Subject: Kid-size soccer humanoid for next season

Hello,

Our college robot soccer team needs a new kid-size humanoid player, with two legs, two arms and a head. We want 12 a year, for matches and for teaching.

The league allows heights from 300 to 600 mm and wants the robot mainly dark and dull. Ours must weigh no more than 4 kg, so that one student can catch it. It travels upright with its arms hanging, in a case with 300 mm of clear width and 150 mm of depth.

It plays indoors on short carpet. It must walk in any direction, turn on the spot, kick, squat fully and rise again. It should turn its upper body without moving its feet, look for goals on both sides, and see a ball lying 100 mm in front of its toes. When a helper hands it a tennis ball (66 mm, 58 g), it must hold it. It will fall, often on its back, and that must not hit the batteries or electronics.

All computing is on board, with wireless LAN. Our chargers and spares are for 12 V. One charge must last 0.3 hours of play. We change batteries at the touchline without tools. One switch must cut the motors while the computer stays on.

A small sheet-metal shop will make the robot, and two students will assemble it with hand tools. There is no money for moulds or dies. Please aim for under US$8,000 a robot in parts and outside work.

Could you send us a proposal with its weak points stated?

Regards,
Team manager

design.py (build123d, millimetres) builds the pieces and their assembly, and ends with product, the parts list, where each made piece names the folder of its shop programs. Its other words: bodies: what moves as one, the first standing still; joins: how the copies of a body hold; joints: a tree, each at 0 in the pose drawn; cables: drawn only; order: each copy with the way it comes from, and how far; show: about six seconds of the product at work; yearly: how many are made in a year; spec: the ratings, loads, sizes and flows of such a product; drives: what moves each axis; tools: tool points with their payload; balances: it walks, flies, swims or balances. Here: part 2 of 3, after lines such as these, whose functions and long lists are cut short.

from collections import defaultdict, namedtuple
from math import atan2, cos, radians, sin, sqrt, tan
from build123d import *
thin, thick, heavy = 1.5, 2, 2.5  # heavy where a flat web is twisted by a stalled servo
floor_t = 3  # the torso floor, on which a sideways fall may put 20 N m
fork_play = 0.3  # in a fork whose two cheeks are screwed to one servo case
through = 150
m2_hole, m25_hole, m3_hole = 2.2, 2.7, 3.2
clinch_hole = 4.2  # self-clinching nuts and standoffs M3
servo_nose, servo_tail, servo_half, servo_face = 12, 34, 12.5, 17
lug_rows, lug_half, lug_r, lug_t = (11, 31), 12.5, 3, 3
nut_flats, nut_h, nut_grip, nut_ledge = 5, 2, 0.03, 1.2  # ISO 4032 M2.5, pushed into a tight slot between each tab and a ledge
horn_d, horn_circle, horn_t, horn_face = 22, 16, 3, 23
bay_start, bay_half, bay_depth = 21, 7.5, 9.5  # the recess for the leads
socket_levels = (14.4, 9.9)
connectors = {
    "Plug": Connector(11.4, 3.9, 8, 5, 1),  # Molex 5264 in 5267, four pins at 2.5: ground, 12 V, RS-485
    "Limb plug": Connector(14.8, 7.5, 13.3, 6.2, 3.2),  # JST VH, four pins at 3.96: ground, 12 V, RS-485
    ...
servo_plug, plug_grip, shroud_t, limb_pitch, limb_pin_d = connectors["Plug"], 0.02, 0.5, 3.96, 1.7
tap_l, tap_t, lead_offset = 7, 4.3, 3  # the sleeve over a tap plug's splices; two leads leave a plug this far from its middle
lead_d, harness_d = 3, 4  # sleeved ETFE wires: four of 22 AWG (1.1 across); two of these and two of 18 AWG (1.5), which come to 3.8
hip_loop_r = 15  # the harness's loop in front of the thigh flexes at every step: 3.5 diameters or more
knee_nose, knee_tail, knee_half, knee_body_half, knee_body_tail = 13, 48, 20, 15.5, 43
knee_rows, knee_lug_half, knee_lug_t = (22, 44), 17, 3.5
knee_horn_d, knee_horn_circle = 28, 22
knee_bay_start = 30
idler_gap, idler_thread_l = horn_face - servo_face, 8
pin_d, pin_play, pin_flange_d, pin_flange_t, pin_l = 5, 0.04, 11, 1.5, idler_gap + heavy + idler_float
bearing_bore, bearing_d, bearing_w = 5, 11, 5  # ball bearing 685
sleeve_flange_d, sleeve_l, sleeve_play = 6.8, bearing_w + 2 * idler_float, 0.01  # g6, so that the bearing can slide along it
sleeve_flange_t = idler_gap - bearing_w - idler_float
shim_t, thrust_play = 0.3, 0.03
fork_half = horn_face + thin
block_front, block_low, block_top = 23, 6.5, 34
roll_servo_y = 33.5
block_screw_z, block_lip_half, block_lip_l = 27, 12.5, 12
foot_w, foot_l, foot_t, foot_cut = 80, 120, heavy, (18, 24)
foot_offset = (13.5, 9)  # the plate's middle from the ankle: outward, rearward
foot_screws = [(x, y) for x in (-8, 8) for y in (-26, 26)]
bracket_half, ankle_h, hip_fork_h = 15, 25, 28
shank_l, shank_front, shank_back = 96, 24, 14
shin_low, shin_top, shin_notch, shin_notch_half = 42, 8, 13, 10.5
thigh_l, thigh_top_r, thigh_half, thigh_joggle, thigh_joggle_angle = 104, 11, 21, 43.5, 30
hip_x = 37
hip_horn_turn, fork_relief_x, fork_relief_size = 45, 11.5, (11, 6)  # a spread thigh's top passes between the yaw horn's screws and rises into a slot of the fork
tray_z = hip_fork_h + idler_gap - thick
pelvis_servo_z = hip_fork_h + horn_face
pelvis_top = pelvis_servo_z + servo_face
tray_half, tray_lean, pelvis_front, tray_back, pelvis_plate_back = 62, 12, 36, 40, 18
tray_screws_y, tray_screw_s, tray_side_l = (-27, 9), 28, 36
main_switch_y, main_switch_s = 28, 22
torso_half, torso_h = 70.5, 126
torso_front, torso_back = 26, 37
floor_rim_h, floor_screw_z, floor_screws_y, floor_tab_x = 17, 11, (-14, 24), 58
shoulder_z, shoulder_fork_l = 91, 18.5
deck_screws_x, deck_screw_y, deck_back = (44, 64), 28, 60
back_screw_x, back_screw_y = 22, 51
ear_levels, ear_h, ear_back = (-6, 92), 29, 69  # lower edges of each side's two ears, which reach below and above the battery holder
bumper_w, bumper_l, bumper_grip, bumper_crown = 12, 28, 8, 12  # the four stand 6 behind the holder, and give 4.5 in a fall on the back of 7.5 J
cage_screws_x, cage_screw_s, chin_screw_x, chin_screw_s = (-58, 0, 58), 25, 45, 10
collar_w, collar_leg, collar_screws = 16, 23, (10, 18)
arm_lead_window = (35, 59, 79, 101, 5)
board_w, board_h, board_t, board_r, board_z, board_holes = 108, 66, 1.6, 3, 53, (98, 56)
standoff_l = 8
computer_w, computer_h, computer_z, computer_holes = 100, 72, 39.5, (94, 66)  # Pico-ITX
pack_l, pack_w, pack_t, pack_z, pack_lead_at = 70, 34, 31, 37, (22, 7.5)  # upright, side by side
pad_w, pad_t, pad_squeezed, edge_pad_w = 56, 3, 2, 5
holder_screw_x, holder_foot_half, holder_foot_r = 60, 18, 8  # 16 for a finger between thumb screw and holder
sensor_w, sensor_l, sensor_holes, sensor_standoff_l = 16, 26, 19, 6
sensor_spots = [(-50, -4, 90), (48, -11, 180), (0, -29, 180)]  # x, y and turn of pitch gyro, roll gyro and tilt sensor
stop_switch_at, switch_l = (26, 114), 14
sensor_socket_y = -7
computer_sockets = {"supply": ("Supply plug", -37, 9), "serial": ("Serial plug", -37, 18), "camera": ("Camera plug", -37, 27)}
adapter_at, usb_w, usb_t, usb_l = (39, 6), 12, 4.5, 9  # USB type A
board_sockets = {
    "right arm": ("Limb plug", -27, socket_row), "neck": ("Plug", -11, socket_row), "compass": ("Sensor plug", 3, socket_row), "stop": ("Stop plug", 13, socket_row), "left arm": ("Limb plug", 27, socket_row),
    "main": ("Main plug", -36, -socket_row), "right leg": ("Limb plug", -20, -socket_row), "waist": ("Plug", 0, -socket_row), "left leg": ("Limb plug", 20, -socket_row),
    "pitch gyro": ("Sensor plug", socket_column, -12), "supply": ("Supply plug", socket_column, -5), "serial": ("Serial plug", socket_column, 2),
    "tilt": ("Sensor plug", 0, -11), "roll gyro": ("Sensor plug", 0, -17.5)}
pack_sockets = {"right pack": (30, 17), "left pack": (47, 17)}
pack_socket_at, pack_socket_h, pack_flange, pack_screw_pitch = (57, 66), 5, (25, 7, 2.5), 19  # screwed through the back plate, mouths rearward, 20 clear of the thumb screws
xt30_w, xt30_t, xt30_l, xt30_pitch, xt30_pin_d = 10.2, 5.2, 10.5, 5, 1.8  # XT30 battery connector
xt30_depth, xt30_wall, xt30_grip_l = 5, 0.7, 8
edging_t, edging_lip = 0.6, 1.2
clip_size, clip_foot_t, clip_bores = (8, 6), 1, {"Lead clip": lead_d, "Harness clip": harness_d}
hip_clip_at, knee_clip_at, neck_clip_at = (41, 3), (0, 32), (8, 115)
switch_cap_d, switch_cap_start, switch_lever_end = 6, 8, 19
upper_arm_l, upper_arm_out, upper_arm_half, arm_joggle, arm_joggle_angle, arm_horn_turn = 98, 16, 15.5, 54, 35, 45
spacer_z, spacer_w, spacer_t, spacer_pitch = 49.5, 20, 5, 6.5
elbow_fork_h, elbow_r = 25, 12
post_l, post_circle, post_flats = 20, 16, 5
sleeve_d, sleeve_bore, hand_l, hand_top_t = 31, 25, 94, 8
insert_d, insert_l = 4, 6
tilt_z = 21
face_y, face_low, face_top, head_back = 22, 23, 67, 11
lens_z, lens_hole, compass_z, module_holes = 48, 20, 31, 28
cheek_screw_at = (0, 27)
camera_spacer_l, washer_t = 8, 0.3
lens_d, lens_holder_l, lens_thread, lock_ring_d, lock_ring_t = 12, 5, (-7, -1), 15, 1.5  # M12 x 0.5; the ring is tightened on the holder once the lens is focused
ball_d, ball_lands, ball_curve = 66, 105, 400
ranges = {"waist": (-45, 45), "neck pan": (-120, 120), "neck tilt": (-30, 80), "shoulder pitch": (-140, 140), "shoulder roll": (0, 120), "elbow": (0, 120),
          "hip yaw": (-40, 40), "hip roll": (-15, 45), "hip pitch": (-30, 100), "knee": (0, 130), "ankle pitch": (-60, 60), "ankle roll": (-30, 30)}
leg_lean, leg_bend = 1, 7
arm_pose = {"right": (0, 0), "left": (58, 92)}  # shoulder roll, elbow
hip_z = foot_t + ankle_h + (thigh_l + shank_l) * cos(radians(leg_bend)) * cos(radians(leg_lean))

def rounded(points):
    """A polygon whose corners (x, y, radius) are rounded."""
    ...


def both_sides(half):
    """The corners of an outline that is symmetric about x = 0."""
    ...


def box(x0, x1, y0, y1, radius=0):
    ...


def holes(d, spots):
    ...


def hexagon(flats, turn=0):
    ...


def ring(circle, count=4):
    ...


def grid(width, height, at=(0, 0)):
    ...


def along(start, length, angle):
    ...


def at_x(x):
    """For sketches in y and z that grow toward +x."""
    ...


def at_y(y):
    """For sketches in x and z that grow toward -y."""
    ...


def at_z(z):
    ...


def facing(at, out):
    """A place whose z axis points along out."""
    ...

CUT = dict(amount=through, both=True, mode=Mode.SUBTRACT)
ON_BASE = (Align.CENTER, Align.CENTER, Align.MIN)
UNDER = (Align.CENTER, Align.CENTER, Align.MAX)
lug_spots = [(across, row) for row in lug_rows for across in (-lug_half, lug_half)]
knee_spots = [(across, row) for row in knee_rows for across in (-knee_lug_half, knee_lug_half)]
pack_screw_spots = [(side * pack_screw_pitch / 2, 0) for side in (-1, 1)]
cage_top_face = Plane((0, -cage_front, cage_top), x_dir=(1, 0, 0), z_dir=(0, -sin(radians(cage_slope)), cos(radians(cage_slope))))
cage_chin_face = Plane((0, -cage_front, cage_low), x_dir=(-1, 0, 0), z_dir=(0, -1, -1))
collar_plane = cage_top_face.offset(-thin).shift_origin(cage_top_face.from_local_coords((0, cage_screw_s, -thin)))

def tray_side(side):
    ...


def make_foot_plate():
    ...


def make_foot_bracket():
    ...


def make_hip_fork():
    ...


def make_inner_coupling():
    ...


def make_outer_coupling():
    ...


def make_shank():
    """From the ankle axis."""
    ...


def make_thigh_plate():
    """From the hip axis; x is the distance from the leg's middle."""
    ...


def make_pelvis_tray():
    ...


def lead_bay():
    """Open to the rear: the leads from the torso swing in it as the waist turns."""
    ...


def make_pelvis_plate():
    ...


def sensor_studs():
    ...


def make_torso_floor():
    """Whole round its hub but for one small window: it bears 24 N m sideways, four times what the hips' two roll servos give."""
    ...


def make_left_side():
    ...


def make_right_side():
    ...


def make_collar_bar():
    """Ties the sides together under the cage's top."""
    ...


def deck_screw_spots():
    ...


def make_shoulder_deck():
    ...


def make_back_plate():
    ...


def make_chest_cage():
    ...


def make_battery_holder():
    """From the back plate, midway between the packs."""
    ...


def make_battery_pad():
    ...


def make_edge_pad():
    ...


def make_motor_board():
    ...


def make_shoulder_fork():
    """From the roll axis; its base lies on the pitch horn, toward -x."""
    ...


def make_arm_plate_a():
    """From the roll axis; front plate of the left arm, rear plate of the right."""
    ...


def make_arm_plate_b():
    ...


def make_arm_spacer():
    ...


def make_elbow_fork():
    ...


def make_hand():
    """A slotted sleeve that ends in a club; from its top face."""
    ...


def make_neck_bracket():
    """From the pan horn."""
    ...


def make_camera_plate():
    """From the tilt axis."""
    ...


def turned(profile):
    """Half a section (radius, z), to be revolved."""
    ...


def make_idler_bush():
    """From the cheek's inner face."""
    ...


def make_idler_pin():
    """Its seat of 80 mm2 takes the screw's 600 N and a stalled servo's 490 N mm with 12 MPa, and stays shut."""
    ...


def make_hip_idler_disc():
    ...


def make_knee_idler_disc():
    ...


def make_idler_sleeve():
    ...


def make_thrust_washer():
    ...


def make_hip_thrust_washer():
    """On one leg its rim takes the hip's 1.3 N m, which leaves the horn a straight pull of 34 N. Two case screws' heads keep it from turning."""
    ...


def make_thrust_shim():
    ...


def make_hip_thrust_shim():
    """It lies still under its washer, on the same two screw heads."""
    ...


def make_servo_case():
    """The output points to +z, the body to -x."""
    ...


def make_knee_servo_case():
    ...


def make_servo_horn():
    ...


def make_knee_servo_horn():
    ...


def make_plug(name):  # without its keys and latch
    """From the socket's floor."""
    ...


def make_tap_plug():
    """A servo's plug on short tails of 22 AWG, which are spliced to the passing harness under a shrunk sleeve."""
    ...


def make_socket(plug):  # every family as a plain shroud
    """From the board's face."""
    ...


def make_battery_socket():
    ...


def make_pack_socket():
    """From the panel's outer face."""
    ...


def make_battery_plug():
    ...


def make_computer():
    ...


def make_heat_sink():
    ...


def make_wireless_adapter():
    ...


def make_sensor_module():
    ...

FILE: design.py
def head_module(height, plug):
    """A board behind the camera plate, with its socket toward +z."""
    with BuildPart() as module:
        extrude(box(-17, 17, -height / 2, height / 2, 1), amount=board_t)
        extrude(holes(m2_hole, [(-module_holes / 2, 0), (module_holes / 2, 0)]), **CUT)
        with Locations((0, 0, board_t)):
            add(make_socket(plug))
    return module.part


def make_camera():
    with BuildPart() as camera:
        add(head_module(14, "Camera plug"))
        Box(14, 14, lens_holder_l, align=UNDER)
        Cylinder(lens_d / 2, lens_holder_l, align=UNDER, mode=Mode.SUBTRACT)
    return camera.part


def make_camera_lens():
    """M12 x 0.5 board lens."""
    neck, back = lens_thread
    with BuildPart() as lens:
        revolve(turned([(0, back), (0, -8.5), (3.5, -8), (5.5, -9), (7, -9), (7, neck), (lens_d / 2, neck), (lens_d / 2, back)]))
    return lens.part


def make_lens_lock_ring():  # without its knurl
    return make_tube(lens_d, lock_ring_d, -lock_ring_t, 0)


def make_compass():
    return head_module(13, "Sensor plug")


def make_battery():  # without its balancing lead
    with BuildPart() as pack:
        Box(pack_w, pack_t, pack_l)
        fillet(pack.edges(), 3)
    return pack.part


def make_switch():
    """From the panel's inner face."""
    with BuildPart() as switch:
        Box(13, 8, 10, align=UNDER)
        with Locations((-2.4, 0, -10), (2.4, 0, -10)):
            Box(0.8, 2, 4, align=UNDER)
        Cylinder(3, 7, align=ON_BASE)
        revolve(turned([(0, 7), (1.3, 7), (1.8, switch_lever_end, 1.5), (0, switch_lever_end)]))
    return switch.part


def make_switch_cap():
    """Pushed over the lever; from the panel's inner face."""
    rim, top = switch_cap_d / 2, switch_lever_end + 1
    with BuildPart() as cap:
        revolve(turned([(0, switch_cap_start), (rim - 0.5, switch_cap_start), (rim, top, 2), (0, top)]))
        add(make_switch(), mode=Mode.SUBTRACT)
    return cap.part


def make_edging(window, t):
    """A U-section strip round a window, from the sheet's lower face."""
    rim = offset(window, edging_lip)
    with BuildPart() as edging:
        extrude(at_z(-edging_t) * rim, amount=t + 2 * edging_t, dir=(0, 0, 1))
        extrude(rim - window, amount=t, dir=(0, 0, 1), mode=Mode.SUBTRACT)
        extrude(offset(window, -edging_t, mode=Mode.PRIVATE), **CUT)
    return edging.part


def make_pelvis_edging():
    """The same strip along the lead bay."""
    with BuildPart() as edging:
        add(make_edging(lead_bay(), thick))
        extrude(box(-through, through, pelvis_plate_back - 1, through), **CUT)
    return edging.part


def make_shin_edging():
    """A straight length of the same strip, from the middle of the sheet's edge; the sheet lies toward +z."""
    with BuildPart() as edging:
        extrude(at_x(0) * box(-thin / 2 - edging_t, thin / 2 + edging_t, -edging_t, edging_lip, 0.5), amount=bracket_half, both=True)
        extrude(at_x(0) * box(-thin / 2, thin / 2, 0, edging_lip), **CUT)
    return edging.part


def make_bumper():
    """From the middle of the ear's edge; the ear lies toward -y."""
    w = bumper_w / 2
    with BuildPart() as bumper:
        extrude(rounded(both_sides([(w - 2, -bumper_grip, 1), (w, 0, 3), (w, bumper_crown, 4)])), amount=bumper_l / 2, both=True)
        extrude(box(plug_grip - thick / 2, thick / 2 - plug_grip, -bumper_grip, 0), **CUT)
    return bumper.part


def make_clip(name):
    """From the lead's axis, which is z; its foot lies toward -y."""
    bore = clip_bores[name]
    with BuildPart() as clip:
        extrude(box(-clip_size[0] / 2, clip_size[0] / 2, -bore / 2 - clip_foot_t, -bore / 2), amount=clip_size[1] / 2, both=True)
        Cylinder(bore / 2 + 0.9, 3)
        Cylinder(bore / 2, 3, mode=Mode.SUBTRACT)
        with Locations((0, bore / 2, 0)):
            Box(0.7 * bore, 2, 3, mode=Mode.SUBTRACT)
    return clip.part


def make_ball():
    with BuildPart() as ball:
        Sphere(ball_d / 2, rotation=(20, 10, 15))
        with BuildLine() as seam:  # four half circles, up and down in turn
            for k in range(4):
                start, end = (along((0, 0), ball_d / 2 + 0.6, 90 * n + 45) for n in (k, k + 1))
                middle = (Vector(start) + Vector(end)) / 2
                ThreePointArc(start, middle + (0, 0, (-1) ** k * middle.length), end)
        with BuildSketch(Plane(seam.line.wires()[0] @ 0, z_dir=seam.line.wires()[0] % 0)):
            Circle(1.4)
        sweep(path=seam.line.wires()[0], mode=Mode.SUBTRACT)
        Sphere(ball_d / 2 - 4, mode=Mode.SUBTRACT)
    return ball.part


# ---------------------------------------------------------------- standard parts

def screw(d, length, head, key=0, key_depth=0):
    """head: its section (radius, z) from the bearing face up; key: the hexagon socket across flats."""
    top, c = head[-1][1], 0.12 * d
    with BuildPart() as part:
        revolve(turned([(0, -length), (d / 2 - c, -length), (d / 2, c - length), *head, (0, top)]))
        if key:
            extrude(at_z(top) * hexagon(key), amount=-key_depth, mode=Mode.SUBTRACT)
    return part.part


def make_cap_screw(d, length):
    rim, key = {2: (1.9, 1.5), 2.5: (2.25, 2), 3: (2.75, 2.5)}[d]
    return screw(d, length, [(d / 2, 0), (rim, 0), (rim, 0.9 * d), (rim - 0.08 * d, d)], key, 0.55 * d)


def make_button_screw(d, length):
    rim, high, key = {2.5: (2.35, 1.4, 1.5), 3: (2.85, 1.65, 2)}[d]
    return screw(d, length, [(d / 2, 0), (rim, 0), (rim, 0.15 * high), (0.8 * rim, 0.65 * high), (0.45 * rim, high)], key, 0.6 * high)


def make_countersunk_screw():
    return screw(3, 6, [(1.5, -1.86), (3.36, 0)], 2, 1.3)


def make_flanged_screw(length):
    return screw(3, length, [(1.5, 0), (3.45, 0), (3.45, 0.7), (2.6, 0.7), (1.3, 1.65)], 2, 1)


def make_thumb_screw():
    return screw(3, 6, [(1.5, 0), (3, 0), (3, 5), (6, 5), (6, 7.2), (5.7, 7.5)])


def make_nut(d, flats, high):
    with BuildPart() as nut:
        with BuildSketch():
            RegularPolygon(flats / 2, 6, major_radius=False)
            Circle(d / 2, mode=Mode.SUBTRACT)
        extrude(amount=high)
    return nut.part


def make_tube(bore, outside, low, high):
    with BuildPart() as tube:
        revolve(turned([(bore / 2, low), (outside / 2, low), (outside / 2, high), (bore / 2, high)]))
    return tube.part


def make_clinch_nut():
    with BuildPart() as nut:
        revolve(turned([(1.5, -0.9), (clinch_hole / 2, -0.9), (clinch_hole / 2, 0), (3.15, 0), (3.15, 1.5), (1.5, 1.5)]))
    return nut.part


def make_forearm_standoff():
    with BuildPart() as post:
        with BuildSketch():
            RegularPolygon(post_flats / 2, 6, major_radius=False)
        extrude(amount=post_l)
        Cylinder(1.5, insert_l, align=UNDER)
        extrude(at_z(post_l) * holes(3, [(0, 0)]), amount=-7, mode=Mode.SUBTRACT)
    return post.part


# ---------------------------------------------------------------- placing the copies

places, bodies = defaultdict(list), {"pelvis": []}
joins, joints, drives, ends, clips = [], [], [], {}, {}
Servo = namedtuple("Servo", "case horn case_body horn_body at horn_at knee steps")
Link = namedtuple("Link", "body frame")


def point(frame, at):
    return [round(v, 4) for v in (frame * Pos(*at)).position]


def aim(frame, way):
    return [round(v, 6) for v in ((frame * Pos(*way)).position - frame.position).normalized()]


def copy(piece, link, place=Location()):
    """Places one more copy of a piece on a link, and gives its name."""
    places[piece].append(link.frame * place)
    name = f"{piece}-{len(places[piece])}"
    bodies.setdefault(link.body, []).append(name)
    return name


def moved(link, place):
    return Link(link.body, link.frame * place)


def put(names, link=None, way=None, travel=25):
    """A step of the assembly: the copies come from way, as the link sees it."""
    step = {"put": [names] if isinstance(names, str) else names}
    return [step | {"from": aim(link.frame, way), "travel": travel} if link else step]


def group(name, steps, link=None, way=None, travel=60):
    return [{"group": name, "steps": steps}] + put("@" + name, link, way, travel)


def fasten(piece, link, spots, out, travel=15):
    """Screws, nuts or washers at spots, their heads toward out."""
    return put([copy(piece, link, facing(at, out)) for at in spots], link, out, travel)


def pressed(piece, host, link, spots, out):
    steps = fasten(piece, link, spots, out, 12)
    joins.extend([name, host, "press"] for name in steps[0]["put"])  # nuts and standoffs are clinched into the sheet, knurled inserts melted into the hand, the switch's cap pushed on
    return steps


def plug_in(host, link, place, lead_end, piece, length):
    """A plug in its socket; the lead leaves its back along z."""
    name = copy(piece, link, place)
    joins.append([name, host, "press"])  # a hand fit: friction ramps or sprung contacts hold it, and it pulls out again
    ends[lead_end] = moved(link, place * Pos(0, 0, length))
    return put(name, moved(link, place), (0, 0, 1), 15)


def plug_on_board(host, link, place, lead_end, piece):
    """place: the socket's foot."""
    return plug_in(host, link, place * Pos(0, 0, connectors[piece].floor), lead_end, piece, connectors[piece].length)


def plug_servo(joint, *levels, tap=False, lift=0, aside=(0, 1, 0)):
    """The plugs in a servo's bay, once their leads are in the robot. Inside a limb, a plug comes in from aside and is then pushed down by lift."""
    unit, steps = servos[joint], []
    for level in levels:
        place = Location(Plane((servo_plug.depth - (knee_bay_start if unit.knee else bay_start), 0, -socket_levels[level]), x_dir=(0, 1, 0), z_dir=(-1, 0, 0)))
        steps += plug_in(unit.case, unit.at, place, (joint, level), "Tap plug" if tap else "Plug", servo_plug.length + tap_l * tap)
        if lift:
            steps[-1] = {"put": steps[-1]["put"], "path": [[lift * v for v in steps[-1]["from"]], [80 * v for v in aim(links[unit.case_body].frame, aside)]]}
    return steps


def edged(piece, host, link, place):
    name = copy(piece, link, place)
    joins.append([name, host, "glue"])
    return put(name, moved(link, place), (0, 0, 1), 10)


def clipped(lead_name, host, link, at, out, onward, piece="Lead clip"):
    """A clip stuck on a face; the lead runs through it along onward."""
    place = Location(Plane(Vector(at) + Vector(out) * (clip_foot_t + clip_bores[piece] / 2), x_dir=Vector(out).cross(Vector(onward)), z_dir=onward))
    name, clips[lead_name] = copy(piece, link, place), moved(link, place)
    joins.append([name, host, "glue"])
    return put(name, link, out, 10)


def servo(case_link, horn_link, at, out, nose, knee=False):
    """The two links have their origins together, on the servo's axis."""
    place, kind = Location(Plane(at, x_dir=nose, z_dir=out)), "Knee servo" if knee else "Servo"
    case_at, horn_at = moved(case_link, place), moved(horn_link, place)
    case, output = copy(kind + " case", case_at), copy(kind + " horn", horn_at)
    return Servo(case, output, case_link.body, horn_link.body, case_at, horn_at, knee, put([case, output]))


def mount(unit, way, travel=60):
    """Brings a servo in from way, as its case sees it."""
    return group(unit.case + " with nuts", unit.steps, unit.at, way, travel)


def case_screws(unit, face, t, across=(-1, 1)):
    """Screws through a sheet and the servo's tabs; their nuts are pushed into the slots beforehand, and stay there."""
    spots = [(-row, y) for y, row in (knee_spots if unit.knee else lug_spots) if y / abs(y) in across]
    under = face * (servo_face - (knee_lug_t if unit.knee else lug_t))
    for side in across:
        nuts = [copy("Tab nut", unit.at, facing((x, y, under), (0, 0, -face))) for x, y in spots if y * side > 0]
        joins.extend([nut, unit.case, "press"] for nut in nuts)
        unit.steps.extend(put(nuts, unit.at, (0, side, 0), 10))
    return fasten("Case screw", unit.at, [(*p, face * (servo_face + t)) for p in spots], (0, 0, face))


def horn_screws(unit, t, standard="Horn screw"):
    piece, spots = ("Knee horn screw", ring(knee_horn_circle, 8)) if unit.knee else (standard, ring(horn_circle))
    return fasten("Centre screw", unit.horn_at, [(0, 0, horn_face)], (0, 0, 1)) + fasten(piece, unit.horn_at, [(*p, horn_face + t) for p in spots], (0, 0, 1))


def bushed(host, turning, fixed, at, out):
    """A bush pressed into a cheek's inner face, and the pin laid in it; the pin belongs to the fixed link."""
    place = facing(at, out)
    bush, pin = copy("Idler bush", turning, place), copy("Idler pin", Link(fixed.body, turning.frame), place * Pos(0, 0, -idler_gap))
    joins.append([bush, host, "press"])
    return [step for name in (bush, pin) for step in put(name, turning, [-v for v in out], 12)]


def idler_screw(unit):
    return fasten("Idler screw", unit.at, [(0, 0, -servo_face - pin_l)], (0, 0, -1), 20)


def disc_idler(piece, fixed, turning, t, knee):
    """An idler disc on its bearing; both links stand on the face that carries it, z outward. Gives the disc's steps and the screw's."""
    low = Pos(0, 0, idler_gap - bearing_w)
    disc, sleeve = copy(piece, turning, Pos(0, 0, idler_gap)), copy("Idler sleeve", fixed)
    outer, inner = copy("Bearing outer ring", turning, low), copy("Bearing inner ring", fixed, low)
    joins.append([outer, disc, "press"])
    steps = put(disc) + put([outer, inner], fixed, (0, 0, 1), 12) + put(sleeve, fixed, (0, 0, -1), 12)
    screws, spots = ("Knee horn screw", ring(knee_horn_circle, 8)) if knee else ("Horn screw", ring(horn_circle))
    steps = group(disc + " with bearing", steps, fixed, (0, 0, -1), 12) + fasten(screws, turning, [(*p, idler_gap + t) for p in spots], (0, 0, 1))
    return steps, fasten("Bearing screw", fixed, [(0, 0, sleeve_flange_t + sleeve_l)], (0, 0, 1), 20)


def axis(name, unit, on, moves, way, pose=0, **more):
    """A driven joint through the origin of the link that it moves."""
    limits = ranges[name.removeprefix("right ").removeprefix("left ")]
    joints.append({"name": name, "type": "hinge", "on": on.body, "moves": moves.body, "at": point(moves.frame, (0, 0, 0)), "axis": aim(moves.frame, way), "range": [v - pose for v in limits], **more})
    peak, speed = (5, 255) if unit.knee else (2.83, 349)  # stall torque and free speed at 12 V, which are not reached together and fall with the packs' voltage
    drives.append({"joint": name, "by": [unit.case, unit.horn], "rated": round(peak / 3, 2), "peak": peak, "speed": speed})  # a third of stall is taken as rated
    servos[name] = unit


def crossed_block(block, pitch_link, roll_link, horn_side):
    """A pitch servo and a roll servo in two coupling plates, their cases toward +z."""
    pitch = servo(block, pitch_link, (0, 0, 0), (horn_side, 0, 0), (0, 0, -1))
    roll = servo(block, roll_link, (0, roll_servo_y, 0), (0, 1, 0), (0, 0, -1))
    inner, outer = copy("Inner coupling", block), copy("Outer coupling", block)
    steps = put(inner) + pressed("Clinch nut", inner, block, [(0, 2 * thin - block_front, z) for z in (0, block_screw_z)], (0, 1, 0))
    steps += mount(pitch, (1, 0, 0)) + case_screws(pitch, -horn_side, thin)
    steps += mount(roll, (1, 0, 0)) + case_screws(roll, 1, thin, (1,))
    steps += put(outer, block, (0, 0, 1), 60) + case_screws(pitch, horn_side, thin) + case_screws(roll, 1, thin, (-1,))
    steps += fasten("Frame screw", block, [(0, -block_front, block_screw_z)], (0, -1, 0))
    return pitch, roll, steps


servos, links = {}, {}


def link(body, frame):
    links[body] = Link(body, frame)
    return links[body]


pelvis = link("pelvis", Pos(0, 0, hip_z))
torso = link("torso", pelvis.frame * Pos(0, 0, pelvis_servo_z + horn_face))
neck = link("neck", torso.frame * Pos(0, 0, torso_h + idler_gap))
head = link("head", neck.frame * Pos(0, 0, tilt_z))
sides = {"right": -1, "left": 1}


def build_pelvis():
    tray, plate = copy("Pelvis tray", pelvis), copy("Pelvis plate", pelvis)
    waist = servo(moved(pelvis, Pos(0, 0, pelvis_servo_z + horn_face)), torso, (0, 0, -horn_face), (0, 0, 1), (0, 1, 0))
    axis("waist", waist, pelvis, torso, (0, 0, 1))
    units = [(waist, 1)]
    for hand, s in sides.items():
        fork = link(f"{hand} hip fork", pelvis.frame * Pos(s * hip_x, 0, 0))
        units.append((servo(moved(pelvis, Pos(s * hip_x, 0, 0)), moved(fork, Rot(0, 0, hip_horn_turn)), (0, 0, pelvis_servo_z), (0, 0, -1), (0, 1, 0)), -1))
        axis(f"{hand} hip yaw", units[-1][0], pelvis, fork, (0, 0, s))
    steps = put(tray) + edged("Tray edging", tray, pelvis, Pos(0, 0, tray_z))
    plate_steps = put(plate) + edged("Pelvis edging", plate, pelvis, Pos(0, 0, pelvis_top))
    for unit, up in units:
        steps += mount(unit, (0, 0, up)) + case_screws(unit, -up, thick)
    wall = moved(pelvis, Location(tray_side(-1)) * Pos(-main_switch_y, main_switch_s))
    steps += put(copy("Main switch", wall, Pos(0, 0, -thick) * Rot(0, 0, 90)), wall, (0, 0, -1), 30) + fasten("Switch nut", wall, [(0, 0, 0)], (0, 0, 1), 25)
    steps += pressed("Switch cap", "Main switch-1", wall, [(0, 0, -thick)], (0, 0, 1))
    side_screws = []
    for s in (-1, 1):
        wall = moved(pelvis, Location(tray_side(s)))
        plate_steps += pressed("Clinch nut", plate, wall, [(s * y, tray_screw_s, -2 * thick) for y in tray_screws_y], (0, 0, -1))
        side_screws += fasten("Frame screw", wall, [(s * y, tray_screw_s, 0) for y in tray_screws_y], (0, 0, 1))
    steps += group("pelvis plate with nuts", plate_steps, pelvis, (0, 0, 1)) + side_screws
    for unit, up in units:
        steps += case_screws(unit, up, thick)
    for unit, up in units:  # the horn's height over the sheet is measured now, and the shim made up to suit
        kind = "Thrust" if unit is waist else "Hip thrust"
        for piece, z in ((f"{kind} shim", 0), (f"{kind} washer", shim_t)):
            steps += put(copy(piece, unit.at, Pos(0, 0, servo_face + thick + z)), unit.at, (0, 0, 1))
    return steps


def build_leg(hand, s):
    fork = links[f"{hand} hip fork"]
    hip = link(f"{hand} hip", fork.frame * Rot(0, s * leg_lean, 0))
    thigh = link(f"{hand} thigh", hip.frame * Rot(-leg_bend, 0, 0))
    shank = link(f"{hand} shank", thigh.frame * Pos(0, 0, -thigh_l) * Rot(2 * leg_bend, 0, 0))
    shank_foot = moved(shank, Pos(0, 0, -shank_l))
    ankle = link(f"{hand} ankle", shank_foot.frame * Rot(-leg_bend, 0, 0))
    foot = link(f"{hand} foot", ankle.frame * Rot(0, -s * leg_lean, 0))
    down = Rot(0, 180, 0)
    hip_pitch, hip_roll, hip_steps = crossed_block(moved(hip, down), moved(thigh, down), moved(fork, down), -s)
    ankle_pitch, ankle_roll, ankle_steps = crossed_block(ankle, shank_foot, foot, -s)
    knee = servo(moved(thigh, Pos(0, 0, -thigh_l)), shank, (0, 0, 0), (s, 0, 0), (0, 0, -1), knee=True)
    axis(f"{hand} hip roll", hip_roll, fork, hip, (0, -s, 0), -leg_lean)
    axis(f"{hand} hip pitch", hip_pitch, hip, thigh, (-1, 0, 0), leg_bend)
    axis(f"{hand} knee", knee, thigh, shank, (1, 0, 0), 2 * leg_bend, after={f"{hand} hip pitch": 64, f"{hand} ankle pitch": 52})  # folds fully in a squat on level soles, which leaves the harness room between hip and ankle; the controller sees to that, no interlock
    axis(f"{hand} ankle pitch", ankle_pitch, shank, ankle, (-1, 0, 0), leg_bend)
    axis(f"{hand} ankle roll", ankle_roll, ankle, foot, (0, -s, 0), leg_lean)

    outer, inner = (copy("Thigh plate", thigh, Rot(0, 0, 90 - 90 * side)) for side in (s, -s))
    steps = hip_steps + put(outer, thigh, (s, 0, 0)) + horn_screws(hip_pitch, thin)
    steps += mount(knee, (0, 0, -1)) + case_screws(knee, 1, thin)
    steps += clipped(f"{hand} knee", knee.case, thigh, (s * knee_clip_at[0], -knee_body_half, knee_clip_at[1] - thigh_l), (0, -1, 0), (0, 0, -1))
    steps += clipped(f"{hand} hip", hip_roll.case, hip, (-s * servo_half, *hip_clip_at), (-s, 0, 0), (0, 0, -1), "Harness clip")
    steps += group(f"{hand} thigh plate with bush", put(inner) + bushed(inner, thigh, hip, (-s * horn_face, 0, 0), (-s, 0, 0)), thigh, (-s, 0, 0))
    steps += idler_screw(hip_pitch) + case_screws(knee, -1, thin)

    channel, back = copy("Shank", shank_foot), Pos(0, 0, -servo_face) * Rot(180, 0, 0)
    disc, disc_screw = disc_idler("Knee idler disc", moved(knee.at, back), moved(knee.horn_at, back), thin, True)
    edging = copy("Shin edging", shank_foot, Pos(0, thin / 2 - shank_front, shin_low))
    joins.append([edging, channel, "glue"])
    shank_steps = put(channel) + put(edging, shank, (0, 0, -1), 10) + bushed(channel, shank_foot, ankle, (s * horn_face, 0, 0), (s, 0, 0))
    steps += group(f"{hand} shank with idlers", shank_steps + disc, shank, (0, -0.5, -1), 80)
    steps += horn_screws(knee, thin) + disc_screw
    steps += group(f"{hand} ankle block", ankle_steps, ankle, (0, 1, 0), 70) + horn_screws(ankle_pitch, thin) + idler_screw(ankle_pitch)

    bracket, sole_z = copy("Foot bracket", foot), -ankle_h - foot_t
    spots = [(x, y + foot_offset[1]) for x, y in foot_screws]
    foot_steps = put(bracket) + pressed("Clinch nut", bracket, foot, [(*p, thick - ankle_h) for p in spots], (0, 0, 1))
    foot_steps += bushed(bracket, foot, ankle, (0, -block_front - idler_gap, 0), (0, -1, 0))
    foot_steps += put(copy("Foot plate", foot, Pos(s * foot_offset[0], foot_offset[1], sole_z) * Rot(0, 0, 90 - 90 * s)), foot, (0, 0, -1))
    foot_steps += fasten("Sole screw", foot, [(*p, sole_z) for p in spots], (0, 0, -1))
    steps += group(f"{hand} foot", foot_steps, foot, (0, 0, -1)) + horn_screws(ankle_roll, thick)
    steps += fasten("Idler screw", ankle, [(0, -block_front - pin_l, 0)], (0, -1, 0), 20)

    front = facing((0, -block_front, 0), (0, -1, 0))
    disc, disc_screw = disc_idler("Hip idler disc", moved(hip, front), moved(fork, front), heavy, False)
    order = group(f"{hand} hip fork with idler", put(copy("Hip fork", fork)) + disc, fork, (0, 0, -1)) + horn_screws(servos[f"{hand} hip yaw"], heavy)
    return order + group(f"{hand} leg", steps, fork, (0, 0, -1)) + horn_screws(hip_roll, heavy) + disc_screw


def wire_leg(hand):
    """The harness is fed down from the torso, foot end first, through the windows of floor and tray, and beside the hip's roll servo."""
    steps = [step for joint, lift in (("hip yaw", 0), ("hip roll", 22), ("hip pitch", 22), ("knee", 26)) for step in plug_servo(f"{hand} {joint}", 0, tap=True, lift=lift)]
    return steps + plug_servo(f"{hand} ankle roll", 1, 0, lift=22) + plug_servo(f"{hand} ankle pitch", 0, lift=22)


board_at = moved(torso, Location(at_y(thick - torso_front - standoff_l)) * Pos(0, board_z))
computer_at = moved(torso, Location(at_y(torso_back + thin - standoff_l)) * Pos(0, computer_z))
sensors_at = [moved(torso, Pos(x, y, sensor_standoff_l) * Rot(0, 0, turn)) for x, y, turn in sensor_spots]
inlets_at = {hand: moved(torso, facing((s * pack_socket_at[0], torso_back + thin, pack_socket_at[1]), (0, 1, 0))) for hand, s in sides.items()}
stop_at = moved(torso, facing((stop_switch_at[0], torso_back, stop_switch_at[1]), (0, 1, 0)))


def socket_for(plug):
    return "Board socket" if plug == "Plug" else plug.replace("plug", "socket")

def build_torso():
    floor, chin = copy("Torso floor", torso), moved(torso, Location(cage_chin_face))
    rear_spots = [(s * floor_tab_x, torso_back, floor_screw_z) for s in (-1, 1)]
    floor_steps = put(floor) + pressed("Short standoff", floor, torso, [(*p, 0) for p in sensor_studs()], (0, 0, 1))
    for s in (-1, 1):
        floor_steps += pressed("Clinch nut", floor, torso, [(s * (torso_half - floor_t), y, floor_screw_z) for y in floor_screws_y], (-s, 0, 0))
    floor_steps += edged("Floor edging", floor, torso, Location())
    floor_steps += pressed("Clinch nut", floor, torso, [(x, y - floor_t, z) for x, y, z in rear_spots], (0, -1, 0))
    floor_steps += pressed("Clinch nut", floor, chin, [(s * chin_screw_x, chin_screw_s, -thin - floor_t) for s in (-1, 1)], (0, 0, -1))
    steps = group("floor with nuts", floor_steps, torso, (0, 0, 1)) + horn_screws(servos["waist"], floor_t, "Waist horn screw")
    sensor_plugs = []
    for piece, at in zip(("Pitch gyro", "Roll gyro", "Tilt sensor"), sensors_at):
        module = copy(piece, at)
        steps += put(module, at, (0, 0, 1)) + fasten("Frame screw", at, [(s * sensor_holes / 2, 0, board_t) for s in (-1, 1)], (0, 0, 1))
        sensor_plugs += plug_on_board(module, at, Pos(0, sensor_socket_y, board_t), piece, "Sensor plug")

    for hand, s in sides.items():
        wall = copy(f"{hand.capitalize()} side", torso)
        shoulder = link(f"{hand} shoulder", torso.frame * Pos(s * (torso_half + idler_gap + shoulder_fork_l), 0, shoulder_z))
        pitch = servo(Link("torso", shoulder.frame), shoulder, (-s * (shoulder_fork_l + horn_face), 0, 0), (s, 0, 0), (0, -1, 0))
        axis(f"{hand} shoulder pitch", pitch, torso, shoulder, (-1, 0, 0))
        wall_steps = put(wall) + pressed("Clinch nut", wall, torso, [(s * x, deck_screw_y, torso_h - thick) for x in deck_screws_x], (0, 0, -1))
        wall_steps += pressed("Standoff", wall, torso, [(x, thick - torso_front, z) for x, z in grid(*board_holes, (0, board_z)) if x * s > 0], (0, -1, 0))
        wall_steps += mount(pitch, (0, 0, -1)) + case_screws(pitch, 1, thick)
        bumpers = [copy("Bumper", torso, Pos(s * (torso_half + thick / 2), ear_back, z + ear_h / 2)) for z in ear_levels]
        joins.extend([bumper, wall, "clamp"] for bumper in bumpers)
        wall_steps += put(bumpers, torso, (0, 1, 0))
        steps += group(f"{hand} side with servo", wall_steps, torso, (s, 0, 0), 80)
        steps += fasten("Floor screw", torso, [(s * (torso_half + thick), y, floor_screw_z) for y in floor_screws_y], (s, 0, 0))

    collar = moved(torso, Location(collar_plane))
    bar = copy("Collar bar", collar)
    bar_steps = put(bar) + pressed("Clinch nut", bar, collar, [(x, 0, -thick) for x in cage_screws_x], (0, 0, -1))
    for s in (-1, 1):
        bar_steps += pressed("Clinch nut", bar, collar, [(s * (torso_half - thick), 0, -down) for down in collar_screws], (-s, 0, 0))
    steps += group("collar bar with nuts", bar_steps, collar, (0, 0, 1))
    for s in (-1, 1):
        steps += fasten("Frame screw", collar, [(s * (torso_half + thick), 0, -down) for down in collar_screws], (s, 0, 0))

    board, plugs = copy("Motor board", board_at), []
    board_steps = put(board)
    for name, (plug, x, y) in (board_sockets | {name: ("Battery plug", *at) for name, at in pack_sockets.items()}).items():
        place = Pos(x, y) * Rot(180, 0, 0)
        header = copy(socket_for(plug), board_at, place)
        joins.append([header, board, "solder"])
        board_steps += put(header, board_at, (0, 0, -1))
        if plug in connectors:
            plugs += plug_on_board(header, board_at, place, f"board {name}", plug)
        else:
            plugs += plug_in(header, board_at, place * Pos(0, 0, xt30_l), f"board {name}", plug, xt30_grip_l)
    steps += group("motor board with sockets", board_steps, board_at, (0, 0, 1), 60) + fasten("Frame screw", board_at, [(*p, board_t) for p in grid(*board_holes)], (0, 0, 1))

    # Back and top are still open. The back plate stands behind the torso on its service loops while its leads are plugged to the board
    steps += sensor_plugs + plugs + plug_servo("waist", 0)
    for hand in sides:
        steps += wire_leg(hand) + plug_servo(f"{hand} shoulder pitch", 0)

    back, computer, sink, adapter = copy("Back plate", torso), copy("Computer", computer_at), copy("Heat sink", computer_at), copy("Wireless adapter", computer_at, Pos(*adapter_at, board_t))
    joins.append([adapter, computer, "press"])  # held by the socket's springs
    back_steps = put(back) + pressed("Standoff", back, torso, [(x, torso_back + thin, z) for x, z in grid(*computer_holes, (0, computer_z))], (0, -1, 0))
    back_steps += pressed("Clinch nut", back, torso, [(s * holder_screw_x, torso_back, pack_z) for s in (-1, 1)], (0, -1, 0))
    back_steps += pressed("Clinch nut", back, torso, [(s * back_screw_x, back_screw_y, torso_h - thin) for s in (-1, 1)], (0, 0, -1))
    for lead_name, s in (("camera", -1), ("compass", 1)):
        back_steps += edged("Back edging", back, torso, Location(at_y(torso_back + thin)) * Pos(0 if s > 0 else -sum(arm_lead_window[:2]), 0))
        back_steps += clipped(lead_name, back, torso, (s * neck_clip_at[0], torso_back + thin, neck_clip_at[1]), (0, 1, 0), (0, 0, 1))
    for hand, at in inlets_at.items():
        back_steps += put(copy("Pack socket", at), at, (0, 0, 1)) + fasten("Case screw", at, [(*p, pack_flange[2]) for p in pack_screw_spots], (0, 0, 1))
        back_steps += fasten("Tab nut", at, [(*p, -thin) for p in pack_screw_spots], (0, 0, -1))
        ends[f"{hand} pack socket"] = moved(at, Pos(0, 0, pack_socket_h - xt30_l) * Rot(180, 0, 0))
    back_steps += put([computer, sink], computer_at, (0, 0, 1)) + fasten("Frame screw", computer_at, [(*p, board_t) for p in grid(*computer_holes)], (0, 0, 1))
    back_steps += put(adapter, computer_at, (0, 0, 1))
    for name, (plug, x, y) in computer_sockets.items():
        back_steps += plug_on_board(computer, computer_at, Pos(x, y, board_t), "computer " + name, plug)
    back_steps += put(copy("Stop switch", stop_at), stop_at, (0, 0, -1), 30) + fasten("Switch nut", stop_at, [(0, 0, thin)], (0, 0, 1), 25)
    steps += group("back plate with computer", back_steps, torso, (0, 1, 0)) + fasten("Frame screw", torso, [(x, y + thin, z) for x, y, z in rear_spots], (0, 1, 0))

    pan = servo(Link("torso", neck.frame), neck, (0, 0, -horn_face), (0, 0, 1), (0, -1, 0))
    axis("neck pan", pan, torso, neck, (0, 0, 1))
    deck = copy("Shoulder deck", torso, Pos(0, 0, torso_h))
    deck_steps = put(deck) + edged("Deck edging", deck, torso, Pos(0, 0, torso_h)) + mount(pan, (0, 0, -1)) + case_screws(pan, 1, thick)
    steps += group("deck with servo", deck_steps, torso, (0, 0, 1)) + fasten("Frame screw", torso, [(*p, torso_h + thick) for p in deck_screw_spots()], (0, 0, 1))
    return steps + plug_servo("neck pan", 0, 1)


camera_at = moved(head, facing((0, thin + camera_spacer_l - face_y, lens_z), (0, 1, 0)))
compass_at = moved(head, facing((0, thin + washer_t - face_y, compass_z), (0, 1, 0)))


def build_head():
    tilt = servo(Link("neck", head.frame), head, (0, 0, 0), (1, 0, 0), (0, -1, 0))
    axis("neck tilt", tilt, neck, head, (1, 0, 0))
    steps = put(copy("Neck bracket", neck), neck, (0, 0, 1)) + horn_screws(servos["neck pan"], heavy)
    steps += mount(tilt, (1, 0, 0)) + case_screws(tilt, 1, heavy + fork_play / 2) + case_screws(tilt, -1, heavy + fork_play / 2)
    plate = copy("Camera plate", head)
    head_steps, plugs = put(plate) + bushed(plate, head, neck, (-horn_face, 0, 0), (-1, 0, 0)), plug_servo("neck tilt", 0)
    head_steps += fasten("Horn screw", head, [(-fork_half, *cheek_screw_at)], (-1, 0, 0)) + fasten("Module nut", head, [(-horn_face, *cheek_screw_at)], (1, 0, 0))
    spots = [(s * module_holes / 2, 0) for s in (-1, 1)]
    for piece, at, gap, plug in (("Compass", compass_at, washer_t, "Sensor plug"), ("Camera", camera_at, camera_spacer_l, "Camera plug")):
        module = copy(piece, at)
        head_steps += fasten(f"{piece} screw", at, [(*p, -gap - thin) for p in spots], (0, 0, -1), 20) + fasten(f"{piece} spacer", at, [(*p, -gap) for p in spots], (0, 0, 1))
        head_steps += put(module, at, (0, 0, 1), 40) + fasten("Module nut", at, [(*p, board_t) for p in spots], (0, 0, 1))
        plugs += plug_on_board(module, at, Pos(0, 0, board_t), piece, plug)
    lens_steps = put(copy("Camera lens", camera_at)) + put(copy("Lens lock ring", camera_at, Pos(0, 0, -lens_holder_l)), camera_at, (0, 0, 1), 10)
    head_steps += group("lens with lock ring", lens_steps, camera_at, (0, 0, -1), 25)
    return steps + group("head", head_steps, head, (0, -1, 1)) + horn_screws(tilt, thin) + idler_screw(tilt) + plugs


def build_arm(hand, s):
    shoulder, (spread, fold) = links[f"{hand} shoulder"], arm_pose[hand]
    arm = link(f"{hand} upper arm", shoulder.frame * Rot(0, -s * spread, 0))
    arm_end = moved(arm, Pos(s * upper_arm_out, 0, -upper_arm_l))
    forearm = link(f"{hand} forearm", arm_end.frame * Rot(0, s * fold, 0))
    roll = servo(shoulder, moved(arm, Rot(0, arm_horn_turn, 0)), (0, 0, 0), (0, -1, 0), (0, 0, 1))
    elbow = servo(arm_end, forearm, (0, 0, 0), (0, 1, 0), (0, 0, -1))
    axis(f"{hand} shoulder roll", roll, shoulder, arm, (0, -s, 0), spread)
    axis(f"{hand} elbow", elbow, arm, forearm, (0, s, 0), fold, after={f"{hand} shoulder roll": 90 - spread})  # folds fully with the arm raised; no interlock
    turn = Rot(0, 0, 90 - 90 * s)
    steps = put(copy("Shoulder fork", shoulder, turn), shoulder, (s, 0, 0)) + horn_screws(servos[f"{hand} shoulder pitch"], thin)
    steps += mount(roll, (0, -s, 0)) + case_screws(roll, 1, thin + fork_play / 2, (s,)) + case_screws(roll, -1, thin + fork_play / 2, (s,))
    steps += plug_servo(f"{hand} shoulder roll", 0, 1)

    front, rear = (copy(piece, arm, turn) for piece in ("Arm plate A", "Arm plate B")[::s])
    spacer_screws = {y: [(s * upper_arm_out + k * spacer_pitch, y * fork_half, -spacer_z) for k in (-1, 0, 1)] for y in (-1, 1)}
    arm_steps = put(rear) + bushed(rear, arm, shoulder, (0, horn_face, 0), (0, 1, 0)) + mount(elbow, (1, 0, 0)) + case_screws(elbow, 1, thin)
    arm_steps += put(copy("Arm spacer", arm, facing((s * upper_arm_out, 0, -spacer_z), (0, 1, 0))), arm, (0, -1, 0)) + fasten("Spacer screw", arm, spacer_screws[1], (0, 1, 0))
    arm_steps += put(front, arm, (0, -1, 0)) + case_screws(elbow, -1, thin) + fasten("Spacer screw", arm, spacer_screws[-1], (0, -1, 0))

    fork, wrist = copy("Elbow fork", forearm), -elbow_fork_h - post_l
    club = copy("Hand", forearm, Pos(0, 0, wrist))
    spots = [(*p, wrist) for p in ring(post_circle)]
    fore_steps = put(club) + pressed("Insert", club, forearm, spots, (0, 0, 1)) + fasten("Forearm standoff", forearm, spots, (0, 0, 1))
    fore_steps += group(f"{hand} elbow fork with bush", put(fork) + bushed(fork, forearm, arm, (0, -horn_face, 0), (0, -1, 0)), forearm, (0, 0, 1))
    fore_steps += fasten("Frame screw", forearm, [(*p, heavy - elbow_fork_h) for p in ring(post_circle)], (0, 0, 1))
    arm_steps += group(f"{hand} forearm", fore_steps, forearm, (0, 0, -1)) + horn_screws(elbow, heavy) + idler_screw(elbow)
    steps += group(f"{hand} arm", arm_steps, shoulder, (s, 0, 0)) + horn_screws(roll, thin) + idler_screw(roll)
    return steps + plug_servo(f"{hand} elbow", 0, lift=20, aside=(s, 0, 0))


def build_covers():
    top, chin = moved(torso, Location(cage_top_face)), moved(torso, Location(cage_chin_face))
    steps = put(copy("Chest cage", torso), torso, (0, -1, 0), 60) + fasten("Frame screw", top, [(x, cage_screw_s, 0) for x in cage_screws_x], (0, 0, 1))
    steps += fasten("Chin screw", chin, [(s * chin_screw_x, chin_screw_s, 0) for s in (-1, 1)], (0, 0, 1))
    bay = moved(torso, Pos(0, torso_back + thin, pack_z))
    holder, pad = copy("Battery holder", bay), copy("Battery pad", bay, facing((0, pack_t + 2 * pad_squeezed, 0), (0, -1, 0)))
    cushion = copy("Battery pad", bay, facing((0, 0, 0), (0, 1, 0)))
    joins.extend([[pad, holder, "glue"], [cushion, "Back plate-1", "glue"]])
    steps += put(cushion, bay, (0, 1, 0))
    packs = put(holder) + put(pad, bay, (0, -1, 0), 40)
    for s in (-1, 1):
        for at, inward, along_edge in (((s * (pack_w + pad_squeezed), 6, 0), (-s, 0, 0), (0, 0, 1)), ((0, pack_t + 2 * pad_squeezed - 8, s * (pack_l / 2 + pad_squeezed)), (0, 0, -s), (1, 0, 0))):
            edge_pad = copy("Edge pad", bay, Location(Plane(at, x_dir=along_edge, z_dir=inward)))
            joins.append([edge_pad, holder, "glue"])
            packs += put(edge_pad, bay, (0, -1, 0), 40)
    for s in (-1, 1):
        packs += put(copy("Battery", bay, Pos(s * pack_w / 2, pad_squeezed + pack_t / 2, 0)), bay, (0, -1, 0), 40)
    steps += group("holder with packs", packs, bay, (0, 1, 0)) + fasten("Thumb screw", bay, [(s * holder_screw_x, thin, 0) for s in (-1, 1)], (0, 1, 0))
    for k, (hand, at) in enumerate(inlets_at.items(), 1):
        steps += plug_in(f"Pack socket-{k}", at, Pos(0, 0, pack_socket_h), f"{hand} pack plug", "Battery plug", xt30_grip_l)
    return steps


def place_ball():
    elbow, (spread, fold) = links["left forearm"].frame.position, arm_pose["left"]
    lean, x = radians(fold - spread), torso_half + thick + ball_d / 2
    z = elbow.Z - ((elbow.X - x) * cos(lean) - (ball_d + sleeve_d) / 2) / sin(lean)
    ball = link("ball", Pos(x, 0, z))
    drop = Vector(0, -ball_lands, ball_d / 2 - z)
    joints.append({"name": "ball", "type": "turn-slide", "on": "pelvis", "moves": "ball", "at": [x - ball_curve, -ball_lands, z], "axis": list(drop.normalized()), "about": [0, 0, -1],
                   "range": {"slide": [0, round(drop.length - 0.1, 1)], "turn": [0, 30]}, "loose": True, "after": {"left elbow": -60}})
    return put(copy("Ball", ball, Rot(0, 45, 0)), ball, (0, -1, 0), 120)


# The frame is wired as it is built. The idlers' screws have a nylon patch; all others but the two thumb screws get thread locker
order = build_pelvis() + build_leg("right", -1) + build_leg("left", 1) + build_torso() + build_head() + build_arm("right", -1) + build_arm("left", 1) + build_covers() + place_ball()


# ---------------------------------------------------------------- leads

def bends(corners):
    """Rounds a route's corners as widely as its straights allow: (start, middle, end, radius) of each arc."""
    ways = [(b - a).normalized() for a, b in zip(corners, corners[1:])]
    turns = [0, *[tan(radians(a.get_angle(b)) / 2) for a, b in zip(ways, ways[1:])], 0]
    room = [(b - a).length / (p + q) for a, b, p, q in zip(corners, corners[1:], turns, turns[1:])]
    for corner, a, b, turn, before, after in zip(corners[1:], ways, ways[1:], turns[1:], room, room[1:]):
        radius = min(before, after, 40)
        middle = corner + (b - a) * radius * (sqrt(1 + turn**2) - 1) / max((b - a).length, 1e-6)
        yield (corner - a * radius * turn, a), (middle, (a + b).normalized()), (corner + b * radius * turn, b), radius


def lead(d, start, start_run, corners, end_run, end):
    """A sleeved lead: straight out of one plug, round corners (link, x, y, z), and straight into the other."""
    route = [(start, 0, 0, 0), (start, 0, 0, start_run), *corners, *[(end, 0, 0, end_run)] * bool(end_run), (end, 0, 0, 0)]
    points = [Vector(point(at.frame, p)) for at, *p in route]
    stops = [(start.body, points[0], (points[1] - points[0]).normalized())]
    for (at, *_), arc in zip(route[1:], bends(points)):
        stops += [(at.body, *stop) for stop in arc[:3]]
    stops.append((end.body, points[-1], (points[-1] - points[-2]).normalized()))
    stops = stops[:1] + [a for a, b in zip(stops[1:], stops[2:]) if min((a[1] - b[1]).length, (a[1] - points[0]).length) > 1.5] + stops[-1:]
    return {"d": d, "finish": "black rubber", "through": [[body, [round(v, 2) for v in p], [round(v, 3) for v in way]] for body, p, way in stops]}


def held(lead_name, before, after):
    """The corners that take a lead straight through its clip."""
    return [(clips[lead_name], 0, 0, z) for z in (-before, 0, after)]


def beside(end, side):
    """One of the two leads of a plug."""
    return moved(end, Pos(side * lead_offset, 0))


def leg_leads(hand, s):
    """The harness down to the knee, with bends of R12 or more, and servo leads from there on. The hip's wider loop hangs free in front of the thigh, and the ankle's lead lies under the shin's edge."""
    hip, thigh, shank, ankle = (links[f"{hand} {part}"] for part in ("hip", "thigh", "shank", "ankle"))
    yaw, roll, pitch, knee, ankle_pitch, ankle_roll = (f"{hand} {joint}" for joint in ("hip yaw", "hip roll", "hip pitch", "knee", "ankle pitch", "ankle roll"))
    channel = (-s * (servo_half + servo_face) / 2, hip_clip_at[0])  # between the roll servo and the coupling's web, where the harness lies still
    return [
        lead(harness_d, ends[f"board {hand} leg"], 14, [(torso, s * 9, 18, 13), (torso, s * 7, 20, -2), (pelvis, s * 7, 26, 66), (pelvis, s * 11, 40, 57),  # slack for the waist
             (pelvis, s * 30, 30, 48), (pelvis, s * 22, 11, 50), (pelvis, s * 14, -44, 49)], 15, beside(ends[yaw, 0], -s)),
        lead(harness_d, beside(ends[yaw, 0], s), 14, [(pelvis, s * 22, -43, 47), (pelvis, s * 21, 15, 44), (pelvis, s * 3, 24, 37), (pelvis, s * 5, -3, 9), (pelvis, s * 6, -6, -35), (pelvis, s * 7, 21, -35),
             (pelvis, s * 7, 19, 18), *held(f"{hand} hip", 15, 4), (hip, *channel, -8), (hip, *channel, -44)], 12, beside(ends[roll, 0], -s)),
        lead(harness_d, beside(ends[roll, 0], s), 12.5, [], 12.5, beside(ends[pitch, 0], -s / 2)),
        lead(harness_d, beside(ends[pitch, 0], s), hip_loop_r, [(hip, s * -15, -47, -46), (thigh, s * 16, -41, -49), (thigh, s * 16, 3, -49)], hip_loop_r, beside(ends[knee, 0], s)),
        lead(lead_d, beside(ends[knee, 0], -s), 13, [*held(f"{hand} knee", 16, 43), (shank, s * 22, -14, -31), (shank, s * -16, -15, -35), (shank, s * -9, 6, -30),
             (shank, s * 17, 11, -33), (ankle, s * 14, 53, 54), (ankle, s * -5, 40, 40)], 17, ends[ankle_roll, 1]),
        lead(lead_d, ends[ankle_roll, 0], 14, [], 14, ends[ankle_pitch, 0]),
    ]


def side_leads(hand, s):
    """To the shoulder's two servos, and from the pack to its socket."""
    shoulder = links[f"{hand} shoulder"]
    return [
        lead(lead_d, beside(ends[f"board {hand} arm"], -s), 13, [(torso, s * 20, 12, 84), (torso, s * 20, 34, 88)], 9, ends[f"{hand} shoulder pitch", 0]),
        lead(lead_d, beside(ends[f"board {hand} arm"], s), 16, [(torso, s * 24, 16, 71.5), (torso, s * 36, 30, 87), (torso, s * 48, 63, 93),
             (torso, s * 96, 66, 84), (torso, s * 83, 40, 33), (shoulder, s * -22, 12, -60)], 9, ends[f"{hand} shoulder roll", 0]),
        lead(4, pack_ends[hand], 26, [(torso, s * 41, 61, 96), (torso, s * 57, 66, 95)], 12, ends[f"{hand} pack plug"]),
    ]


right_arm, left_arm = links["right upper arm"], links["left upper arm"]
pack_ends = {hand: moved(torso, Pos(s * pack_lead_at[0], torso_back + thin + pack_lead_at[1], pack_z + pack_l / 2)) for hand, s in sides.items()}
main_end = moved(pelvis, Location(tray_side(-1)) * Pos(-main_switch_y, main_switch_s, -thick - switch_l) * Rot(180, 0, 0))
stop_end = moved(stop_at, Pos(0, 0, -switch_l) * Rot(180, 0, 0))

# Rails, all on the motor board:
#   pack rail    two 12 V packs, 36 A each at most; each by a 16 AWG lead, an XT30 in the back plate and one on the board, its own 20 A blade fuse and its own ideal diode,
#                so that neither feeds the other. Up to that fuse the pack's own protection guards the lead, which crosses the back plate inside its socket
#   servo rail   from the pack rail through two 50 A transistors, which the stop switch cuts; 8 A in walking, 25 A from both packs with all 21 servos stalled.
#   logic rail   pack rail, 2 A fuse, diode, main switch, then 5 V 3 A from the converter: computer with camera and wireless stick 1.4 A, controllers and sensors 0.2 A
# Each servo holds its own bridge and potentiometer, has no brake, and takes 1.2 A stalled by a 3 A plug. Its lead has four thin-wall wires: 12 V, ground, RS-485 A and B.
#   each leg     10 A fuse and 10 A plug for 7.2 A stalled, 2.8 A in walking. The harness, 18 AWG for the supply, runs past hip yaw, hip roll and hip pitch, which are tapped off it,
#                and ends in the knee's splice. From there a 22 AWG lead takes 2.4 A to ankle roll, which passes 1.2 A on to ankle pitch: only 22 AWG is crimped into a servo's plug
#   each arm     5 A fuse and 10 A plug for 3.6 A, with two 22 AWG leads: to shoulder pitch, 1.2 A; to shoulder roll and on to the elbow, 2.4 A
#   neck, waist  a 3 A fuse and a 3 A plug each: pan and on to tilt, 2.4 A; waist, 1.2 A. They share the upper bus with the arms, and each leg has a bus of its own
# Gyros and tilt sensor go to the sensor controller's analogue inputs, the compass to its I2C, each with 5 V on its own lead.
# The computer takes 5 V and RS-232 from the motor board, and the camera by USB. Both switches have a two-wire lead to the board, soldered to their lugs.
cables = [
    *leg_leads("right", -1), *leg_leads("left", 1), *side_leads("right", -1), *side_leads("left", 1),
    lead(lead_d, ends["right shoulder roll", 1], 19, [(right_arm, 12, -5, -52), (right_arm, 15, 5, -85), (right_arm, 8, -20, -84), (right_arm, 5, -15, -58)], 20, ends["right elbow", 0]),
    lead(lead_d, ends["left shoulder roll", 1], 12, [(left_arm, -21, 25, -50), (left_arm, -20, 13, -77), (left_arm, -9, -7, -79), (left_arm, -4, -7, -62)], 17, ends["left elbow", 0]),
    lead(lead_d, ends["board waist"], 19, [(torso, 2, 19, 13), (torso, 2, 21, -6), (pelvis, 1, 38, 53), (pelvis, 0, 25, 38), (pelvis, 0, 25, 17), (pelvis, 0, -35, 17)], 12, ends["waist", 0]),
    lead(lead_d, ends["board neck"], 19, [(torso, -13, 33, 82)], 10, ends["neck pan", 0]),
    lead(lead_d, ends["neck pan", 1], 31, [(torso, 1, 50, 144), (neck, -19, 65, 7), (neck, -43, 32, -1), (neck, -40, 25, 36)], 26, ends["neck tilt", 0]),
    lead(3, ends["computer camera"], 13, [(torso, -24, 5, 101), (torso, -24, 32, 99), *held("camera", 18, 4), (torso, -14, 64, 175), (head, -2, 46, 66)], 24, ends["Camera"]),
    lead(3, ends["board compass"], 10, [(torso, 23, -3, 93), (torso, 22, 33, 98), *held("compass", 17, 9), (torso, 8, 76, 159), (head, 7, 41, 53)], 29, ends["Compass"]),
    lead(2, ends["board main"], 17, [(torso, -20, 6, 12), (torso, -1, 18, 10), (torso, -4, 22, -6), (pelvis, -3, 33, 45), (pelvis, -24, 34, 43)], 15, main_end),
    lead(2, ends["board pitch gyro"], 17, [], 15, ends["Pitch gyro"]),
    lead(2, ends["board roll gyro"], 10, [(torso, 44, -8, 32)], 6, ends["Roll gyro"]),
    lead(2, ends["board tilt"], 11, [(torso, -6, -9, 26)], 6, ends["Tilt sensor"]),
    # Service loops: the back plate comes 80 off with these plugged
    lead(3, ends["board supply"], 12, [(torso, -62, -4, 42), (torso, -60, 19, 22), (torso, -38, 17, 23), (torso, -32, -5, 32)], 16, ends["computer supply"]),
    lead(2, ends["board serial"], 13, [(torso, -16, -19, 62), (torso, 6, -1, 70), (torso, -1, 14, 54), (torso, -29, 1, 53)], 20, ends["computer serial"]),
    lead(2, ends["board stop"], 10, [(torso, 16, -16, 103), (torso, 63, -22, 112), (torso, 62, 18, 115), (torso, 32, 1, 108)], 18, stop_end),
    lead(4, ends["right pack socket"], 21, [(torso, -57, 1, 67), (torso, -8, -9, 58), (torso, 0, 4, 30), (torso, 27, 9, 33)], 19, ends["board right pack"]),
    lead(4, ends["left pack socket"], 27, [(torso, 61, 1, 29), (torso, 60, 28, 25), (torso, 49, 24, 66)], 26, ends["board left pack"]),
]


def every(piece, shape):
    return [place * shape for place in places[piece]]


if __name__ == "__main__":
    assembly = Compound(children=[
        *every("Foot plate", make_foot_plate()),  # Foot plate
        *every("Foot bracket", make_foot_bracket()),  # Foot bracket
        *every("Inner coupling", make_inner_coupling()),  # Inner coupling
        *every("Outer coupling", make_outer_coupling()),  # Outer coupling
        *every("Shank", make_shank()),  # Shank
        *every("Thigh plate", make_thigh_plate()),  # Thigh plate
        *every("Hip fork", make_hip_fork()),  # Hip fork
        *every("Pelvis tray", make_pelvis_tray()),  # Pelvis tray
        *every("Pelvis plate", make_pelvis_plate()),  # Pelvis plate
        *every("Torso floor", make_torso_floor()),  # Torso floor
        *every("Left side", make_left_side()),  # Left side
        *every("Right side", make_right_side()),  # Right side
        *every("Collar bar", make_collar_bar()),  # Collar bar
        *every("Shoulder deck", make_shoulder_deck()),  # Shoulder deck
        *every("Back plate", make_back_plate()),  # Back plate
        *every("Chest cage", make_chest_cage()),  # Chest cage
        *every("Battery holder", make_battery_holder()),  # Battery holder
        *every("Battery pad", make_battery_pad()),  # Battery pad
        *every("Edge pad", make_edge_pad()),  # Edge pad
        *every("Motor board", make_motor_board()),  # Motor board
        *every("Shoulder fork", make_shoulder_fork()),  # Shoulder fork
        *every("Arm plate A", make_arm_plate_a()),  # Arm plate A
        *every("Arm plate B", make_arm_plate_b()),  # Arm plate B
        *every("Arm spacer", make_arm_spacer()),  # Arm spacer
        *every("Elbow fork", make_elbow_fork()),  # Elbow fork
        *every("Hand", make_hand()),  # Hand
        *every("Neck bracket", make_neck_bracket()),  # Neck bracket
        *every("Camera plate", make_camera_plate()),  # Camera plate
        *every("Idler bush", make_idler_bush()),  # Idler bush
        *every("Idler pin", make_idler_pin()),  # Idler pin
        *every("Hip idler disc", make_hip_idler_disc()),  # Hip idler disc
        *every("Knee idler disc", make_knee_idler_disc()),  # Knee idler disc
        *every("Idler sleeve", make_idler_sleeve()),  # Idler sleeve
        *every("Thrust washer", make_thrust_washer()),  # Thrust washer
        *every("Hip thrust washer", make_hip_thrust_washer()),  # Hip thrust washer
        *every("Thrust shim", make_thrust_shim()),  # Thrust shim
        *every("Hip thrust shim", make_hip_thrust_shim()),  # Hip thrust shim
        *every("Servo case", make_servo_case()),  # Servo case
        *every("Servo horn", make_servo_horn()),  # Servo horn
        *every("Knee servo case", make_knee_servo_case()),  # Knee servo case
        *every("Knee servo horn", make_knee_servo_horn()),  # Knee servo horn
        *every("Plug", make_plug("Plug")),  # Plug
        *every("Tap plug", make_tap_plug()),  # Tap plug
        *every("Limb plug", make_plug("Limb plug")),  # Limb plug
        *every("Sensor plug", make_plug("Sensor plug")),  # Sensor plug
        *every("Supply plug", make_plug("Supply plug")),  # Supply plug
        *every("Serial plug", make_plug("Serial plug")),  # Serial plug
        *every("Stop plug", make_plug("Stop plug")),  # Stop plug
        *every("Main plug", make_plug("Main plug")),  # Main plug
        *every("Camera plug", make_plug("Camera plug")),  # Camera plug
        *every("Computer", make_computer()),  # Computer
        *every("Heat sink", make_heat_sink()),  # Heat sink
        *every("Wireless adapter", make_wireless_adapter()),  # Wireless adapter
        *every("Board socket", make_socket("Plug")),  # Board socket
        *every("Limb socket", make_socket("Limb plug")),  # Limb socket
        *every("Sensor socket", make_socket("Sensor plug")),  # Sensor socket
        *every("Supply socket", make_socket("Supply plug")),  # Supply socket
        *every("Serial socket", make_socket("Serial plug")),  # Serial socket
        *every("Stop socket", make_socket("Stop plug")),  # Stop socket
        *every("Main socket", make_socket("Main plug")),  # Main socket
        *every("Battery socket", make_battery_socket()),  # Battery socket
        *every("Pack socket", make_pack_socket()),  # Pack socket
        *every("Battery plug", make_battery_plug()),  # Battery plug
        *every("Pitch gyro", make_sensor_module()),  # Pitch gyro
        *every("Roll gyro", make_sensor_module()),  # Roll gyro
        *every("Tilt sensor", make_sensor_module()),  # Tilt sensor
        *every("Camera", make_camera()),  # Camera
        *every("Camera lens", make_camera_lens()),  # Camera lens
        *every("Lens lock ring", make_lens_lock_ring()),  # Lens lock ring
        *every("Compass", make_compass()),  # Compass
        *every("Battery", make_battery()),  # Battery
        *every("Main switch", make_switch()),  # Main switch
        *every("Stop switch", make_switch()),  # Stop switch
        *every("Switch cap", make_switch_cap()),  # Switch cap
        *every("Bearing inner ring", make_tube(bearing_bore, 6.9, 0, bearing_w)),  # Bearing inner ring
        *every("Bearing outer ring", make_tube(7.3, bearing_d, 0, bearing_w)),  # Bearing outer ring
        *every("Idler screw", make_flanged_screw(16)),  # Idler screw
        *every("Forearm standoff", make_forearm_standoff()),  # Forearm standoff
        *every("Horn screw", make_cap_screw(2, 5)),  # Horn screw
        *every("Waist horn screw", make_cap_screw(2, 6)),  # Waist horn screw
        *every("Knee horn screw", make_cap_screw(2.5, 5)),  # Knee horn screw
        *every("Centre screw", make_cap_screw(3, 6)),  # Centre screw
        *every("Bearing screw", make_flanged_screw(12)),  # Bearing screw
        *every("Compass screw", make_cap_screw(2, 6)),  # Compass screw
        *every("Camera screw", make_cap_screw(2, 14)),  # Camera screw
        *every("Case screw", make_button_screw(2.5, 8)),  # Case screw
        *every("Spacer screw", make_button_screw(2.5, 6)),  # Spacer screw
        *every("Frame screw", make_button_screw(3, 6)),  # Frame screw
        *every("Chin screw", make_button_screw(3, 6)),  # Chin screw
        *every("Floor screw", make_button_screw(3, 8)),  # Floor screw
        *every("Sole screw", make_countersunk_screw()),  # Sole screw
        *every("Thumb screw", make_thumb_screw()),  # Thumb screw
        *every("Tab nut", make_nut(2.5, nut_flats, nut_h)),  # Tab nut
        *every("Module nut", make_nut(2, 4, 1.6)),  # Module nut
        *every("Switch nut", make_nut(6, 10, 3)),  # Switch nut
        *every("Clinch nut", make_clinch_nut()),  # Clinch nut
